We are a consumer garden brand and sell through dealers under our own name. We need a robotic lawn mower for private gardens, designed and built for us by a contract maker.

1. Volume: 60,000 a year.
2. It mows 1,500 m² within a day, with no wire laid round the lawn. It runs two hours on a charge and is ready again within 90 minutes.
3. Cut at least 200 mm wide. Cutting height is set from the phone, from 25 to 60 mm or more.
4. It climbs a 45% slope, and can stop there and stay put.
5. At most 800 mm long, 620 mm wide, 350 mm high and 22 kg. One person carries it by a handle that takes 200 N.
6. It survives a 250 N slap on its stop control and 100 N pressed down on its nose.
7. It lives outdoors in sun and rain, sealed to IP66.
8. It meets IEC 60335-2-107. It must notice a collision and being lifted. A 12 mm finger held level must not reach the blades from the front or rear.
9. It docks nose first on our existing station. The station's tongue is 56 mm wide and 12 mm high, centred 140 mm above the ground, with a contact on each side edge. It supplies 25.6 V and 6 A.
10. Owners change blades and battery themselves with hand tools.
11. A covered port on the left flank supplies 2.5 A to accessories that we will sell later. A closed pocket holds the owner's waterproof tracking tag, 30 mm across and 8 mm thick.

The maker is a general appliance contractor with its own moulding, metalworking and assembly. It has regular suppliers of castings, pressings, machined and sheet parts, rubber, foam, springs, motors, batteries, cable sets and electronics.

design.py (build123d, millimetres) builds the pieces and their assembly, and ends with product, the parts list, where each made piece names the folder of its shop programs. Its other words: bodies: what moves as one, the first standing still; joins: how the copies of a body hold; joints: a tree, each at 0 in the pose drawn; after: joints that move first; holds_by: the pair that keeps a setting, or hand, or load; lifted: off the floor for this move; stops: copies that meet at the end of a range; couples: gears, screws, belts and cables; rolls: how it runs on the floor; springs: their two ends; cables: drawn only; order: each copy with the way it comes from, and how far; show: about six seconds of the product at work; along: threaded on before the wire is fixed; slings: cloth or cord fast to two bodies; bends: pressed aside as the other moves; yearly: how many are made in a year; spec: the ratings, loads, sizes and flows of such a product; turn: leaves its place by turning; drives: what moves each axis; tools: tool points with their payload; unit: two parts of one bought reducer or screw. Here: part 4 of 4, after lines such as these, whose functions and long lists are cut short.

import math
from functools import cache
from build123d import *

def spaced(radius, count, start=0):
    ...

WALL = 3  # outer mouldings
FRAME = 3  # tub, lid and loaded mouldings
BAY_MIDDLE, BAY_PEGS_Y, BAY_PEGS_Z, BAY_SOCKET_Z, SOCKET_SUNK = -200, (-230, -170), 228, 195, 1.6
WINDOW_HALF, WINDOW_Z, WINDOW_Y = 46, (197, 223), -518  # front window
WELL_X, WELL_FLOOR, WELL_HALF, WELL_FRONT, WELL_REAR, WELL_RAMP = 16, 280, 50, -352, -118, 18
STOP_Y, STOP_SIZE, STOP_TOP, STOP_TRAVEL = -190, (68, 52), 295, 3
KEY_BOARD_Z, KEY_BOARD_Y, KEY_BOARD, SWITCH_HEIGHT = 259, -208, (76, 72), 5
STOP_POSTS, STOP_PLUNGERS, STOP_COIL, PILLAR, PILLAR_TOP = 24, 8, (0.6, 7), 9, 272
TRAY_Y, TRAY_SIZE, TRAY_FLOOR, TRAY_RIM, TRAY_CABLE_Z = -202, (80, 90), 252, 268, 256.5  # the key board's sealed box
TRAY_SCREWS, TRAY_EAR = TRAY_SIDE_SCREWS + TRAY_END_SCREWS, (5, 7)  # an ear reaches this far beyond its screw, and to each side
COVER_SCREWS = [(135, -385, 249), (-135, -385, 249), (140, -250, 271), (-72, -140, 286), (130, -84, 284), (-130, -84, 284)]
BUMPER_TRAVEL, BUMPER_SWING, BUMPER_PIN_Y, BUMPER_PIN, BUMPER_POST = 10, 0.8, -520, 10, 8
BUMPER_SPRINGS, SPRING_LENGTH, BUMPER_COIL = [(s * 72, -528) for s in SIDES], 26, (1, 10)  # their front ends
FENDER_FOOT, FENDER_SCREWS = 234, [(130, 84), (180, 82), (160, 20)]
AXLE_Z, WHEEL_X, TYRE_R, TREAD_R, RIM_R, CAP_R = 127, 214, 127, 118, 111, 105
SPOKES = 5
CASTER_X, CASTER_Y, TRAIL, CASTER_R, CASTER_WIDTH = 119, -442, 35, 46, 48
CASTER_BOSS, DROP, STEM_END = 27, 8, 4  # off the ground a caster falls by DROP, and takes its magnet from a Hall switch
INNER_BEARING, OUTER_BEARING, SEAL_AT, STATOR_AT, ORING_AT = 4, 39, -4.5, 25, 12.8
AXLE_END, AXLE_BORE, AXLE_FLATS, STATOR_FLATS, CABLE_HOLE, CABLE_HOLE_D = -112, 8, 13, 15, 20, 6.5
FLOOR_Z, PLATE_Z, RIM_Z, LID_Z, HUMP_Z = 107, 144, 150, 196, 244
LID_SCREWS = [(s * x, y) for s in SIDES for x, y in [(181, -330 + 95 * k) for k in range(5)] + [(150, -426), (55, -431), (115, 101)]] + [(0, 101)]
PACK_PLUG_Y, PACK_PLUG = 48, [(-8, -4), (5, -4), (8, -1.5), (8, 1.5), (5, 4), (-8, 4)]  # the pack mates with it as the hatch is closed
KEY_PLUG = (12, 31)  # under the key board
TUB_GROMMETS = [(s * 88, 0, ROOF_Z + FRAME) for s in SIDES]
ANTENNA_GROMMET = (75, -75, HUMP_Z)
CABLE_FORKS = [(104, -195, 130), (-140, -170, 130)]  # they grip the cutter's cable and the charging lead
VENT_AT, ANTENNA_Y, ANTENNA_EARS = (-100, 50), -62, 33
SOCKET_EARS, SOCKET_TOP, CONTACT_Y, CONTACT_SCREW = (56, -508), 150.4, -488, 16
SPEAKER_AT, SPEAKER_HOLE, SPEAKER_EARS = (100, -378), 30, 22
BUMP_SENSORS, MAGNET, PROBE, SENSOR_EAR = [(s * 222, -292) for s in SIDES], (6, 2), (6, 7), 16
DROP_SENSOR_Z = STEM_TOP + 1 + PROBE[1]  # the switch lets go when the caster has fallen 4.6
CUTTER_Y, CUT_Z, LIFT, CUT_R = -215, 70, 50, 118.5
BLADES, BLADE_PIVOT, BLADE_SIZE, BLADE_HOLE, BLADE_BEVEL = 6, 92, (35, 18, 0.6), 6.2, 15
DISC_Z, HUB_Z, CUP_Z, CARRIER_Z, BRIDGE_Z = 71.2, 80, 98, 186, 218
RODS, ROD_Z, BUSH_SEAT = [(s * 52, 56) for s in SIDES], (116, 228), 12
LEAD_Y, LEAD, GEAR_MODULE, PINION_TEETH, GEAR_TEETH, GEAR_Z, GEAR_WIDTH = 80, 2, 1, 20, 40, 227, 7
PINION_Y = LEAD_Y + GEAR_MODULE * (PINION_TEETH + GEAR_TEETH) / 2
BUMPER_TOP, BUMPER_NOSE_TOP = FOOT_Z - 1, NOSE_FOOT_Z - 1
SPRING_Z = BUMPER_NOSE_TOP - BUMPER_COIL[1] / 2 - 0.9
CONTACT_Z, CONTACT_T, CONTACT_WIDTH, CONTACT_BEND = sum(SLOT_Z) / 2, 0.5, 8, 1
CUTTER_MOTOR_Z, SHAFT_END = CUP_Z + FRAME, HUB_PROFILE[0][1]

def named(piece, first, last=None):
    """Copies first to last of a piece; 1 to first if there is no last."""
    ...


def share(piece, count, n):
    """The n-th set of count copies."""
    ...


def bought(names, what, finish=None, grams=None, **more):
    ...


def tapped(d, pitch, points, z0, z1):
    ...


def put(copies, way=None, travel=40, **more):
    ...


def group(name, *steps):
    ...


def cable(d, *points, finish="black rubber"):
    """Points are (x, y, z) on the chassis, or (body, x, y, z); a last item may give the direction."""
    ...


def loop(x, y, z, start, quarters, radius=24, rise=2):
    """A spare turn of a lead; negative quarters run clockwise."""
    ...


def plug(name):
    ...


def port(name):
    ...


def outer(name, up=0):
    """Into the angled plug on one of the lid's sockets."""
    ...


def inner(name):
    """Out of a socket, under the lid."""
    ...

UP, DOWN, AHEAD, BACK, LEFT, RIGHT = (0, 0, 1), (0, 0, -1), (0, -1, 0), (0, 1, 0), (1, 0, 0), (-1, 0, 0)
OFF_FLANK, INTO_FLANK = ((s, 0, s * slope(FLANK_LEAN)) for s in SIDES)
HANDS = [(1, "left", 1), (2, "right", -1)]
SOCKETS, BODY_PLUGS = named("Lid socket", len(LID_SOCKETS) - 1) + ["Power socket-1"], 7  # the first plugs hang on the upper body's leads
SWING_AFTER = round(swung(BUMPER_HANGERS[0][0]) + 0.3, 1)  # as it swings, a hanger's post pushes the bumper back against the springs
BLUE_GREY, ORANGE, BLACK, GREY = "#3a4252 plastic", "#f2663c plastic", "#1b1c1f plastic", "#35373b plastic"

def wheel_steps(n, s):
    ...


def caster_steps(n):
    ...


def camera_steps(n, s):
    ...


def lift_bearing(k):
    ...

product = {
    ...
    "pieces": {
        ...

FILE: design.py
        **bought("Display", "potted LED dot-matrix display module 108 x 108 with side-firing RGB LEDs in its edges, 5 V 1.5 W", BLACK, 70, material="FR4"),
        **bought("Cable sleeve", "silicone cable sleeve 5 x 6.7, 5 long", "black rubber", 0.1, material="silicone"),
        **bought("Axle bung", "silicone cable seal for a 4 cable in an 8 bore", "black rubber", 0.4, material="silicone"),
        **bought("Tray bung", "silicone cable seal for a 3 cable in a 6 bore", "black rubber", 0.2, material="silicone"),
        **bought("Speaker", "waterproof speaker 38 mm, 8 ohm 1 W", BLACK, 14, material="ABS"), **bought("Speaker O-ring", "ORING 32x1.5"),
        **bought("Expansion socket", "sealed 6-pole panel socket M16 x 1, female contacts, 24 V 5 A", BLACK, 10, material="PA6",
                 threads=[{"male": True, "d": 16, "pitch": 1, "from": [0, 0, 0], "to": [0, 0, -8]}]),
        **bought("Socket bung", "silicone sealing bung for a 12 socket", "black rubber", 0.3, material="silicone"),
        **bought("Expansion nut", "panel nut M16 x 1", "nickel", 3, material="brass", threads=tapped(16, 1, [(0, 0)], 0, -3)),
    },
    "bodies": {
        "chassis": ["Chassis tub-1"],
        **{f"{hand} wheel": [f"{p}-{n}" for p in ("Rotor drum", "Wheel rotor", "Motor cover", "Cover bearing outer ring", "Drum bearing outer ring",
                                                  "Axle seal", "Cover O-ring", "Wheel rim", "Tyre", "Wheel cap")]
           + share("Motor cover screw", 6, n) + share("Rim screw", SPOKES, n) + share("Cap screw", SPOKES, n) for n, hand, _ in HANDS},
        **{f"{hand} swivel": share("Caster bearing inner ring", 2, n) + [f"Bearing spacer-{n}"] for n, hand, _ in HANDS},
        **{f"{hand} caster": [f"{p}-{n}" for p in ("Caster arm", "Caster stem", "Caster pin")] + [f"Magnet-{n + 5}", f"Bearing spacer-{n + 2}"]
           + [f"{p}-{k}" for p in ("Caster nut", "Circlip") for k in (n, n + 2)] + share("Caster bearing inner ring", 2, n + 2) for n, hand, _ in HANDS},
        **{f"{hand} caster wheel": [f"Caster hub-{n}", f"Caster tyre-{n}", f"Caster cap-{n}"] + share("Caster bearing outer ring", 2, n + 2)
           for n, hand, _ in HANDS},
        "carrier": ["Cutter carrier-1", "Lead nut-1", "Magnet-3", "Cutter motor-1", "Motor O-ring-1", "Bellows band-2", "Blade guard-1"]
        + named("Guide bush", 2) + named("Nut screw", 2) + named("Cutter motor screw", 4) + named("Guard screw", 3),
        "disc": ["Cutter motor shaft-1", "Disc hub-1", "Set screw-1", "Hub washer-1", "Hub screw-1", "Blade disc-1", "Anti-clog disc-1"]
        + named("Disc screw", 3) + named("Blade insert", BLADES) + named("Blade screw", BLADES),
        **{f"blade {k}": [f"Blade-{k}"] for k in range(1, BLADES + 1)},
        "lift screw": ["Lead screw-1", "Lift gear-1"] + named("Lift bearing inner ring", 2),
        "lift pinion": ["Lift motor shaft-1", "Lift pinion-1"],
        "bumper": ["Bumper-1"] + named("Magnet", 2),
        "stop button": ["Stop button-1"],
    },
    "joins": [
        *([f"{a}-{n}", f"{b}-{n}", how] for n in (1, 2) for a, b, how in (
            ("Wheel stator", "Wheel axle", "press"), ("Cable sleeve", "Wheel axle", "press"), ("Wheel rotor", "Rotor drum", "glue"),
            ("Cover bearing outer ring", "Motor cover", "press"), ("Drum bearing outer ring", "Rotor drum", "press"), ("Axle seal", "Motor cover", "press"),
            ("Tyre", "Wheel rim", "press"), ("Axle bung", "Wheel axle", "press"),
            ("Caster tyre", "Caster hub", "press"), ("Caster cap", "Caster tyre", "snap"), ("Side glass", "Camera bezel", "glue"))),
        *([c, "Chassis tub-1", "press"]
          for c in named("Clamp insert", 8) + named("Caster bearing outer ring", 4) + named("Guide rod", 2)),
        *([c, f"Caster hub-{n}", "press"] for n in (1, 2) for c in share("Caster bearing outer ring", 2, n + 2)),
        *([c, "Cutter carrier-1", "press"] for c in named("Guide bush", 2)), ["Magnet-3", "Cutter carrier-1", "glue"],
        *([c, "Bumper-1", "glue"] for c in named("Magnet", 2)), *([f"Magnet-{n + 5}", f"Caster stem-{n}", "glue"] for n in (1, 2)),
        *([c, "Blade disc-1", "press"] for c in named("Blade insert", BLADES)),
        *([c, "Lead screw-1", "press"] for c in ("Lift bearing inner ring-1", "Lift gear-1")),
        *([c, "Chassis tub-1", "snap"] for c in named("Grommet", len(TUB_GROMMETS))), ["Grommet-3", "Chassis lid-1", "snap"],
        ["Lift bearing outer ring-2", "Lift frame-1", "press"], ["Lift pinion-1", "Lift motor shaft-1", "press"],
        ["Battery pad-1", "Battery-1", "glue"], ["Hatch gasket-1", "Battery hatch-1", "glue"], ["Visor-1", "Nose panel-1", "glue"],
        ["Light bar-1", "Visor-1", "glue"], ["Front glass-1", "Visor-1", "glue"], ["Lamp strip-1", "Light bar-1", "glue"],
        ["Camera bezel-1", "Body shell-1", "glue"], ["Camera bezel-2", "Display pod-1", "glue"], ["Display lens-1", "Display pod-1", "glue"],
        ["Light guide-1", "Display pod-1", "glue"], ["Display lens-1", "Light guide-1", "glue"], ["Socket bung-1", "Expansion socket-1", "press"],
        ["Display-1", "Display lens-1", "glue"], ["Expansion cover-1", "Body shell-1", "snap"], ["Magnet-4", "Body shell-1", "glue"],
        ["Magnet-5", "Expansion cover-1", "glue"], ["Tray bung-1", "Key tray-1", "press"], ["Keypad-1", "Key tray-1", "press"],
        *([c, "Bellows-1", "clamp"] for c in named("Bellows band", 2)),
    ],
    "joints": [
        *({"name": f"{hand} drive", "type": "hinge", "on": "chassis", "moves": f"{hand} wheel", "at": [s * (WHEEL_X + STATOR_AT), 0, AXLE_Z], "axis": LEFT}
          for _, hand, s in HANDS),
        *({"name": f"{hand} swivel", "type": "hinge", "on": "chassis", "moves": f"{hand} swivel", "at": [s * CASTER_X, CASTER_Y, 125], "axis": UP}
          for _, hand, s in HANDS),
        *({"name": f"{hand} drop", "type": "slide", "on": f"{hand} swivel", "moves": f"{hand} caster", "at": [s * CASTER_X, CASTER_Y, 125], "axis": UP,
           "range": [-DROP, 0], "lifted": True, "holds_by": "load"} for _, hand, s in HANDS),
        *({"name": f"{hand} caster axle", "type": "hinge", "on": f"{hand} caster", "moves": f"{hand} caster wheel",
           "at": [s * CASTER_X, CASTER_Y + TRAIL, CASTER_R], "axis": LEFT} for _, hand, s in HANDS),
        {"name": "lift", "type": "slide", "on": "chassis", "moves": "carrier", "at": [0, CUTTER_Y + RODS[0][1], CARRIER_Z + 16], "axis": UP,
         "range": [-LIFT, 0]},
        {"name": "lift screw", "type": "hinge", "on": "chassis", "moves": "lift screw", "at": [0, CUTTER_Y + LEAD_Y, BRIDGE_Z], "axis": UP},
        {"name": "lift pinion", "type": "hinge", "on": "chassis", "moves": "lift pinion", "at": [0, CUTTER_Y + PINION_Y, BRIDGE_Z], "axis": UP},
        {"name": "spindle", "type": "hinge", "on": "carrier", "moves": "disc", "at": [0, CUTTER_Y, CUP_Z + 30], "axis": UP},
        *({"name": f"blade {k}", "type": "hinge", "on": "disc", "moves": f"blade {k}", "at": [x, y + CUTTER_Y, CUT_Z], "axis": UP, "holds_by": "load"}
          for k, (x, y) in enumerate(spaced(BLADE_PIVOT, BLADES), 1)),
        {"name": "bump", "type": "turn-slide", "on": "chassis", "moves": "bumper", "at": [0, BUMPER_PIN_Y, BUMPER_NOSE_TOP - WALL / 2], "axis": BACK,
         "about": UP, "range": {"slide": [0, BUMPER_TRAVEL], "turn": [-BUMPER_SWING, BUMPER_SWING]}, "after": {"bump.slide": SWING_AFTER}},
        {"name": "stop", "type": "slide", "on": "chassis", "moves": "stop button", "at": [WELL_X, STOP_Y, WELL_FLOOR], "axis": DOWN, "range": [0, STOP_TRAVEL]},
    ],
    "stops": [
        {"joint": "lift", "at": 0, "between": ["Cutter carrier-1", "Lift frame-1"]},
        {"joint": "lift", "at": -LIFT, "between": ["Cutter carrier-1", "Chassis tub-1"]},
        *({"joint": "bump.slide", "at": at, "between": ["Bumper-1", "Chassis tub-1"]} for at in (0, BUMPER_TRAVEL)),
        *({"joint": f"{hand} drop", "at": at, "between": [f"{piece}-{n}", f"Caster bearing inner ring-{2 * n - k}"]}
          for n, hand, _ in HANDS for at, piece, k in ((0, "Caster stem", 1), (-DROP, "Circlip", 0))),
        {"joint": "stop", "at": 0, "between": ["Stop button-1", "Top cover-1"]},
        {"joint": "stop", "at": STOP_TRAVEL, "between": ["Stop button-1", "Key tray-1"]},
    ],

    "couples": [
        {"follows": "lift screw", "drive": "lift", "ratio": -360 / LEAD, "between": ["Lead screw-1", "Lead nut-1"], "unit": True},
        {"follows": "lift pinion", "drive": "lift screw", "ratio": -GEAR_TEETH / PINION_TEETH, "between": ["Lift pinion-1", "Lift gear-1"]},
    ],
    "drives": [
        *({"joint": f"{hand} drive", "by": [f"Wheel stator-{n}", f"Wheel rotor-{n}"], "rated": 5.5, "peak": 8, "speed": 360, "brake": False}
          for n, hand, _ in HANDS),
        {"joint": "lift", "by": ["Lift motor-1", "Lift motor shaft-1"], "rated": 100, "peak": 200, "speed": 3.6, "brake": False},
        {"joint": "spindle", "by": ["Cutter motor-1", "Cutter motor shaft-1"], "rated": 0.3, "peak": 0.35, "speed": 16800, "brake": False},
    ],
    "tools": [{"on": "Blade disc-1", "at": [0, CUTTER_Y, CUT_Z], "payload_kg": 0}],
    "rolls": {"along": AHEAD, "wheels": [[f"{hand} drive", f"Tyre-{n}"] for n, hand, _ in HANDS]
              + [[f"{hand} caster axle", f"Caster tyre-{n}"] for n, hand, _ in HANDS]},
    "slings": [["Bellows-1", "chassis", "carrier"]],  # a rubber bellows that folds between the two and never pulls taut
    "bends": [["Keypad-1", "Stop button-1"]],
    "springs": [
        *({"copy": f"Bumper spring-{k}", "from": ["bumper", [x, y, SPRING_Z]], "to": ["chassis", [x, y + SPRING_LENGTH, SPRING_Z]]}
          for k, (x, y) in enumerate(BUMPER_SPRINGS, 1)),
        *({"copy": f"Stop spring-{n}", "from": ["chassis", [WELL_X + s * STOP_POSTS, STOP_Y, PILLAR_TOP]],
           "to": ["stop button", [WELL_X + s * STOP_POSTS, STOP_Y, STOP_TOP - 2.4]]} for n, _, s in HANDS),
    ],
    # Pack, 21.6 V, through its blind-mate plug and a 15 A fuse: 3 A mean, 11 A on the steepest slope, 16 A for moments.
    # Logic rail, 2 A, behind a power latch: the OK key or the dock wakes it, and the supervisor lets it go; off, the mower takes 0.1 mA. It feeds
    #   12 V 0.6 A: gate drivers and relay coils. 3.3 V: supervisor, tilt sensor, the drives' controllers, the motors' Hall sensors, the keys.
    #   5 V 3 A: the five Hall switches, and the vision computer (2.3 A) with cameras, range sensor, lamp strip, display, speaker and antenna.
    # Wheel rail, 10 A, behind a 20 A relay: a three-phase bridge for each hub motor, held to 5 A in driving and in braking.
    # Blade rail, 8.4 A, behind a 10 A relay: the cutter's bridge (5 A), the lift's H-bridge (0.4 A), and the expansion socket (switched, 3 A, two poles a side).
    # Each bridge's controller reads its rail, which shows a welded relay, and its motor's thermistor and three linear Hall sensors, in the motor's cable;
    #   these give a wheel's direction, and its place to 1 mm of ground. The lift's encoder comes in the lift's cable.
    # Stop latch, in hardware: the stop button, a broken lead to it, both casters hanging for 0.2 s, or the watchdog clear it, and only the OK key sets it.
    #   Cleared, it opens both relays, and the drives brake. The supervisor clears it too: for one hanging caster after 1 s, for 35 degrees of tilt, and
    #   when it is lifted by the handle (the pitch changes while both wheels lose their load).
    #   A capacitor keeps the power latch on while the watchdog resets the supervisor.
    #   Stopped on a slope, the supervisor closes the wheel relay alone, and the wheels' controllers only hold their place (3.4 A each at 27 degrees).
    # Bumper: a Hall switch at each side. Cameras and range sensor slow the mower to 0.2 m/s before an obstacle; it then takes 3 of the bumper's 10 to trip
    #   a switch, 2 until the wheels brake, and 3.1 to stop.
    #   A jump in either wheel's current or a jolt at the inertial sensor counts as a collision too, forward and in reverse.
    # Charging: the dock's tongue spreads the two contacts and brings 25.6 V, 6 A, through a switch, three blocking diodes and a shunt. The supervisor reads
    #   dock, current, pack and thermistor, charges between 0 and 45 C only, and opens the switch at 25.0 V.
    #   It lets the mower set off once the pack holds 6 Ah, or when a worn pack is full.
    # Each lead ends in a keyed plug, but is soldered to a charging contact. Every seal takes one cable, threaded before its plug is fitted
    "cables": [
        # inside the tub
        cable(5, (-3, PACK_PLUG_Y, PLATE_Z + FRAME + 7, UP), (-2, PACK_PLUG_Y + 1, 172, UP), (-15.5, 41.5, 187), plug("battery"), finish="red rubber"),
        cable(2, (4, PACK_PLUG_Y, PLATE_Z + FRAME + 7, UP), (4, PACK_PLUG_Y, 170, UP), (-4, 40, 181), plug("thermistor")),
        *(cable(4, (s * (WHEEL_X + 23), 0, AXLE_Z + 26, DOWN), (s * (WHEEL_X + CABLE_HOLE + 0.8), 0, AXLE_Z + 9),
                (s * (WHEEL_X + 8), 0, AXLE_Z - 1, (-s, 0, 0)), (s * 150, 0, AXLE_Z, (-s, 0, 0)),
                (s * 102, 0, AXLE_Z, (-s, 0, 0)), (s * 88, 0, 141, UP), (s * 88, 14, 154, BACK), (s * 82, 48, 154, BACK), (s * 76, 63, 170, UP),
                (s * 70, 48, 186, AHEAD), plug(f"{hand} wheel")) for _, hand, s in HANDS),
        cable(5, ("carrier", 12, CUTTER_Y - 8, CUTTER_MOTOR_Z + 62, UP), ("carrier", 12, CUTTER_Y - 8, 192, UP), (100, -228, 165, DOWN),
              (*CABLE_FORKS[0], BACK), (106, -135, 150), (92, -108, 184), (75, -85, 192), plug("cutter")),
        cable(3, (0, CUTTER_Y + PINION_Y, BRIDGE_Z - 64, DOWN), (11, -100, 141), (22, -94, 154, UP), (22, -92, 168, UP), (34, -76, 183), (54, -30, 189),
              plug("lift")),
        cable(2, (-31, -157, 222.5, RIGHT), (-42, -150, 231), (-52, -110, 234), (-30, -68, 228), (50, -38, 216), (76, -22, 192), plug("home")),
        cable(4, (*port("main board")[:3], UP), (-5, -303, 160), (-78, -275, 160), (-108, -190, 160), (-100, -115, 182), (-76, -86, 190), plug("computer")),
        # from the lid, long enough to be plugged in while it is held 100 above the tub
        cable(3, inner("front sensor"), *loop(38, -368, 171, -90, 3, rise=-3), (-6, -386, 152), port("front sensor")),
        cable(2, inner("lamp"), *loop(-40, -368, 171, -90, -3, rise=-3), (-31, -384, 150), port("lamp")),
        cable(2, (*SPEAKER_AT, LID_Z - 11, DOWN), (115, -372, 165), (128, -388, 148), (90, -401, 142), (28, -397, 146), port("speaker")),
        cable(3, inner("left camera"), (68, -324, 168), (100, -330, 160), (108, -358, 150), (80, -382, 150), (48, -388, 146), port("left camera")),
        cable(3, inner("right camera"), (-68, -334, 168), (-98, -345, 160), (-112, -322, 152), (-85, -304, 148), (-50, -311, 145), port("right camera")),
        cable(3, inner("display"), (-149, -166, 162), (-148, -240, 152), (-92, -290, 175), (-28, -313, 166), port("display")),
        cable(3, inner("keys"), (146, -46, 171), (140, -18, 180), (105, -25, 190), (60, -55, 198), (30, -70, 190), plug("keys")),
        cable(4, inner("expansion"), (146, -262, 163), (150, -200, 135), (140, -130, 150), (116, -92, 185), plug("expansion")),
        cable(3, inner("left switches"), (135, -312, 166), (125, -250, 145), (122, -150, 172), (92, -96, 200), (45, -76, 206), (-16, -73, 194),
              plug("left switches")),
        cable(3, inner("right switches"), (-135, -312, 166), (-122, -240, 140), (-118, -140, 168), (-88, -92, 200), (-59, -77, 196), plug("right switches")),
        cable(5, inner("charge"), (-106, -388, 161), (-92, -362, 138), (-122, -335, 128), (-140, -280, 128), (*CABLE_FORKS[1], BACK), (-136, -122, 156),
              (-121, -92, 186), plug("charge"), finish="red rubber"),
        cable(3, (23.5, ANTENNA_Y - 12, 251, (2, -1, 0)), (55, -80, 262), *((*ANTENNA_GROMMET[:2], HUMP_Z + up, DOWN) for up in (5, -8)), (96, -98, 212),
              (111, -150, 205), (112, -215, 160), (108, -268, 135), (80, -298, 150), (46, -312, 150), port("antenna")),
        # outside the tub
        *(cable(2.5, (s * CONTACT_SCREW, CONTACT_Y + 3, CONTACT_Z + 2, UP), (s * CONTACT_SCREW - 10, -478, 163 - 2 * s), (-65, -472, 174 - 2 * s),
                (-112, -462, 198 - 2 * s), outer("charge", -1.4 * s), finish=f"{colour} rubber") for s, colour in ((1, "red"), (-1, "black"))),
        *(cable(2, (s * BUMP_SENSORS[0][0], BUMP_SENSORS[0][1] - 4, PLATE_Z + FRAME + 3, UP), (s * 212, -296, 172), (s * 196, -308, 207),
                outer(f"{hand} switches", -1.2)) for _, hand, s in HANDS),
        *(cable(2, (s * (CASTER_X + 6), CASTER_Y, DROP_SENSOR_Z + 1.5, (s, 0, 0)), (s * 148, -438, 180), (s * 165, -400, 205), (s * 178, -362, 216),
                (s * 185, -340, 220), outer(f"{hand} switches", 1.2)) for _, hand, s in HANDS),
        # from the upper body, each with a loop that lets it be plugged in while the body is held 200 above its place
        cable(3, (0, WINDOW_Y + 19, sum(WINDOW_Z) / 2, BACK), (16, -476, 202), *loop(50, -445, 198, -90, 5), (71, -408, 217), outer("front sensor")),
        cable(2, (-25, WINDOW_Y + 1, WINDOW_Z[1] + 6.5, BACK), (-27, -486, 216), *loop(-50, -445, 198, -90, -5), (-71, -408, 217), outer("lamp")),
        cable(3, (206, -326, 190, RIGHT), (178, -342, 198), (140, -344, 202), *loop(108, -352, 204, 90, 4), outer("left camera")),
        cable(3, (-209, -275, 210, LEFT), (-180, -284, 205), (-142, -308, 203), *loop(-108, -352, 204, 90, -4), outer("right camera")),
        cable(3, (-135, -256, 282, DOWN), (-139, -255, 248), *loop(-172, -232, 228, 0, 4, 30, -2), outer("display")),
        cable(3, (WELL_X + KEY_PLUG[0], KEY_BOARD_Y + KEY_PLUG[1], TRAY_CABLE_Z, BACK), (WELL_X + KEY_PLUG[0], -148, TRAY_CABLE_Z, BACK), (42, -120, 251),
              *loop(75, -135, 248, 90, -4), (115, -120, 254), (139, -124, 235), outer("keys")),
        cable(4, (208.6, BAY_MIDDLE, BAY_SOCKET_Z - 1.5, RIGHT), *loop(167, -215, 202, 90, 5), outer("expansion")),
    ],
    "order": [
        put("Chassis tub-1"), put(named("Clamp insert", 8), DOWN, 50), put(named("Grommet", len(TUB_GROMMETS)), UP),
        put("Pack plug-1", UP), put(named("Plug screw", 2), UP),
        put(named("Guide rod", 2), UP, 60),
        *caster_steps(1), *caster_steps(2), *wheel_steps(1, 1), *wheel_steps(2, -1),
        put("Main board-1", UP, 100), put(named("Board screw", 8), UP),
        group("lead screw", put("Lead screw-1"), put(lift_bearing(1), DOWN)),
        group("carrier", put("Cutter carrier-1"), put("Guide bush-1", DOWN), put("Guide bush-2", UP), put("Magnet-3", UP),
              put("Lead nut-1", UP), put(named("Nut screw", 2), UP), put("@lead screw", DOWN, 130),
              put("Motor O-ring-1", UP, 120), put(["Cutter motor-1", "Cutter motor shaft-1"], UP, 120), put(named("Cutter motor screw", 4), DOWN),
              put("Bellows-1", DOWN, 100), put("Bellows band-2", in_place="tied")),
        put("@carrier", UP, 160), put("Bellows band-1", in_place="tied"),
        group("lift frame", put("Lift frame-1"), put(lift_bearing(2), DOWN), put(["Lift motor-1", "Lift motor shaft-1"], DOWN),
              put(named("Lift motor screw", 2), UP), put("Lift pinion-1", UP),
              put("Hall sensor-3", UP), put("Sensor screw-3", UP)),
        put("@lift frame", UP, 130), put(named("Frame screw", 4), UP, 130), put("Lift gear-1", UP),
        put("Vision computer-1", UP, 100), put(named("Computer screw", 4), UP), put("Heat sink-1", UP), put(named("Heat sink screw", 2), UP),
        group("battery", put("Battery hatch-1"), put("Hatch gasket-1", UP), put("Battery-1", UP, 60), put("Battery pad-1", UP)), put("@battery", DOWN, 100),
        put(named("Hatch screw", 6), DOWN, 60),
        group("socket", put("Charging socket-1"), put(named("Charging contact", 2), BACK, 50), put(named("Contact screw", 2), BACK)), put("@socket", UP, 60),
        put(named("Socket screw", 2), UP),
        put(named("Hall sensor", 2), UP), put(named("Sensor screw", 2), UP), put("Tracker cover-1", DOWN), put(named("Tracker screw", 2), DOWN),
        put("Lid seal-1", UP),
        group("lid", put("Chassis lid-1"), put("Grommet-3", UP), put("Vent O-ring-1", UP), put("Pressure vent-1", UP), put("Vent nut-1", DOWN),
              put(named("Socket O-ring", len(SOCKETS)), UP), put(SOCKETS, UP), put(named("Socket nut", len(SOCKETS)), DOWN),
              put("Speaker O-ring-1", UP), put("Speaker-1", UP), put(named("Speaker screw", 2), UP), put("Antenna-1", UP), put(named("Antenna screw", 2), UP)),
        put("@lid", UP, 120), put(named("Lid screw", len(LID_SCREWS)), UP, 60), put(named("Lid plug", BODY_PLUGS + 1, len(SOCKETS) - 1) + ["Power plug-1"], UP),
        group("tail", put("Tail-1"), put(["Left fender-1", "Right fender-1"], UP), put(named("Fender screw", 2 * len(FENDER_SCREWS)), DOWN)),
        put("@tail", UP, 180),
        put(named("Tail screw", 4), DOWN, 130),
        group("key box", put("Key tray-1"), put("Tray bung-1", BACK), put("Key board-1", UP), put(named("Key board screw", 4), UP), put("Keypad-1", UP)),
        group("cover", put("Top cover-1"), put("Stop button-1", DOWN), put(named("Stop spring", 2), DOWN), put("@key box", DOWN),
              put(named("Tray screw", len(TRAY_SCREWS)), DOWN)),
        group("visor", put("Visor-1"), put("Front glass-1", AHEAD), put("Front sensor-1", BACK), put(named("Camera screw", 2), BACK),
              put("Light bar-1", UP), put("Lamp strip-1", BACK)),
        group("nose", put("Nose panel-1"), put("@visor", AHEAD, 120)),
        group("lens", put("Display lens-1"), put("Display-1", DOWN)),
        group("pod", put("Display pod-1"), put("Light guide-1", UP), put("@lens", UP)),
        group("bay cover", put("Expansion cover-1"), put("Magnet-5", INTO_FLANK)),
        group("body", put("Body shell-1"), put("Expansion socket-1", OFF_FLANK), put("Expansion nut-1", INTO_FLANK), put("Magnet-4", OFF_FLANK),
              put("Socket bung-1", OFF_FLANK), put("@bay cover", LEFT), put("@cover", UP, 60), put(named("Cover screw", len(COVER_SCREWS)), DOWN),
              put("@nose", DOWN, 150), put(named("Cover screw", len(COVER_SCREWS) + 1, len(COVER_SCREWS) + 2), DOWN),
              put("@pod", UP, 180), put(named("Pod screw", 4), DOWN), *camera_steps(1, 1), *camera_steps(2, -1)),
        put(named("Lid plug", BODY_PLUGS), UP), put("@body", UP, 200), put(named("Body screw", 6), DOWN, 150),
        group("bumper", put("Bumper-1"), put(named("Magnet", 2), UP), put(named("Bumper spring", 2), UP)), put("@bumper", DOWN, 160),
        put(named("Bumper washer", 4) + named("Hanger washer", 2), DOWN), put(named("Bumper screw", 6), DOWN),
        put("Disc hub-1", DOWN), put("Hub washer-1", DOWN), put("Hub screw-1", DOWN), put("Set screw-1", LEFT, 20),
        put("Blade guard-1", DOWN), put(named("Guard screw", 3), DOWN),
        group("disc", put("Blade disc-1"), put(named("Blade insert", BLADES), DOWN), put(named("Blade", BLADES), DOWN),
              put(named("Blade screw", BLADES), DOWN)),
        put("@disc", DOWN), put("Anti-clog disc-1", DOWN), put(named("Disc screw", 3), DOWN),
    ],
    "show": [
        {"move": {"lift": -35, "spindle": 720}, "seconds": 1.2},
        {"move": {"roll": 450, "spindle": 2880}, "seconds": 1.8, "steady": True},
        {"move": {"bump.slide": BUMPER_TRAVEL}, "seconds": 0.2},
        {"move": {"bump.slide": 0, "roll": 150, "left swivel": 180, "right swivel": 180, "spindle": 4320}, "seconds": 1.4},
        {"move": {"stop": STOP_TRAVEL}, "seconds": 0.3},
        {"move": {"stop": 0, "lift": 0, "left swivel": 0, "right swivel": 0, "roll": 250}, "seconds": 1.2},
    ],
    "spec": {"size": [550, 698, 307], "grams": 19600, "volts": 21.6, "watts": 65, "ip": 66, "run_hours": 2,
             # its own weight on the handle, a slap on the stop button, a hand on the bumper's nose, and each wheel's peak torque
             "loads": [{"on": "Body shell-1", "newtons": 200, "way": UP, "at": [0, 80, 298]}, {"joint": "stop", "newtons": 250},
                       {"on": "Bumper-1", "newtons": 100, "way": DOWN, "at": [0, -560, BUMPER_NOSE_TOP]},
                       *({"joint": f"{hand} drive", "newton_metres": 8} for _, hand, _ in HANDS)]},
}
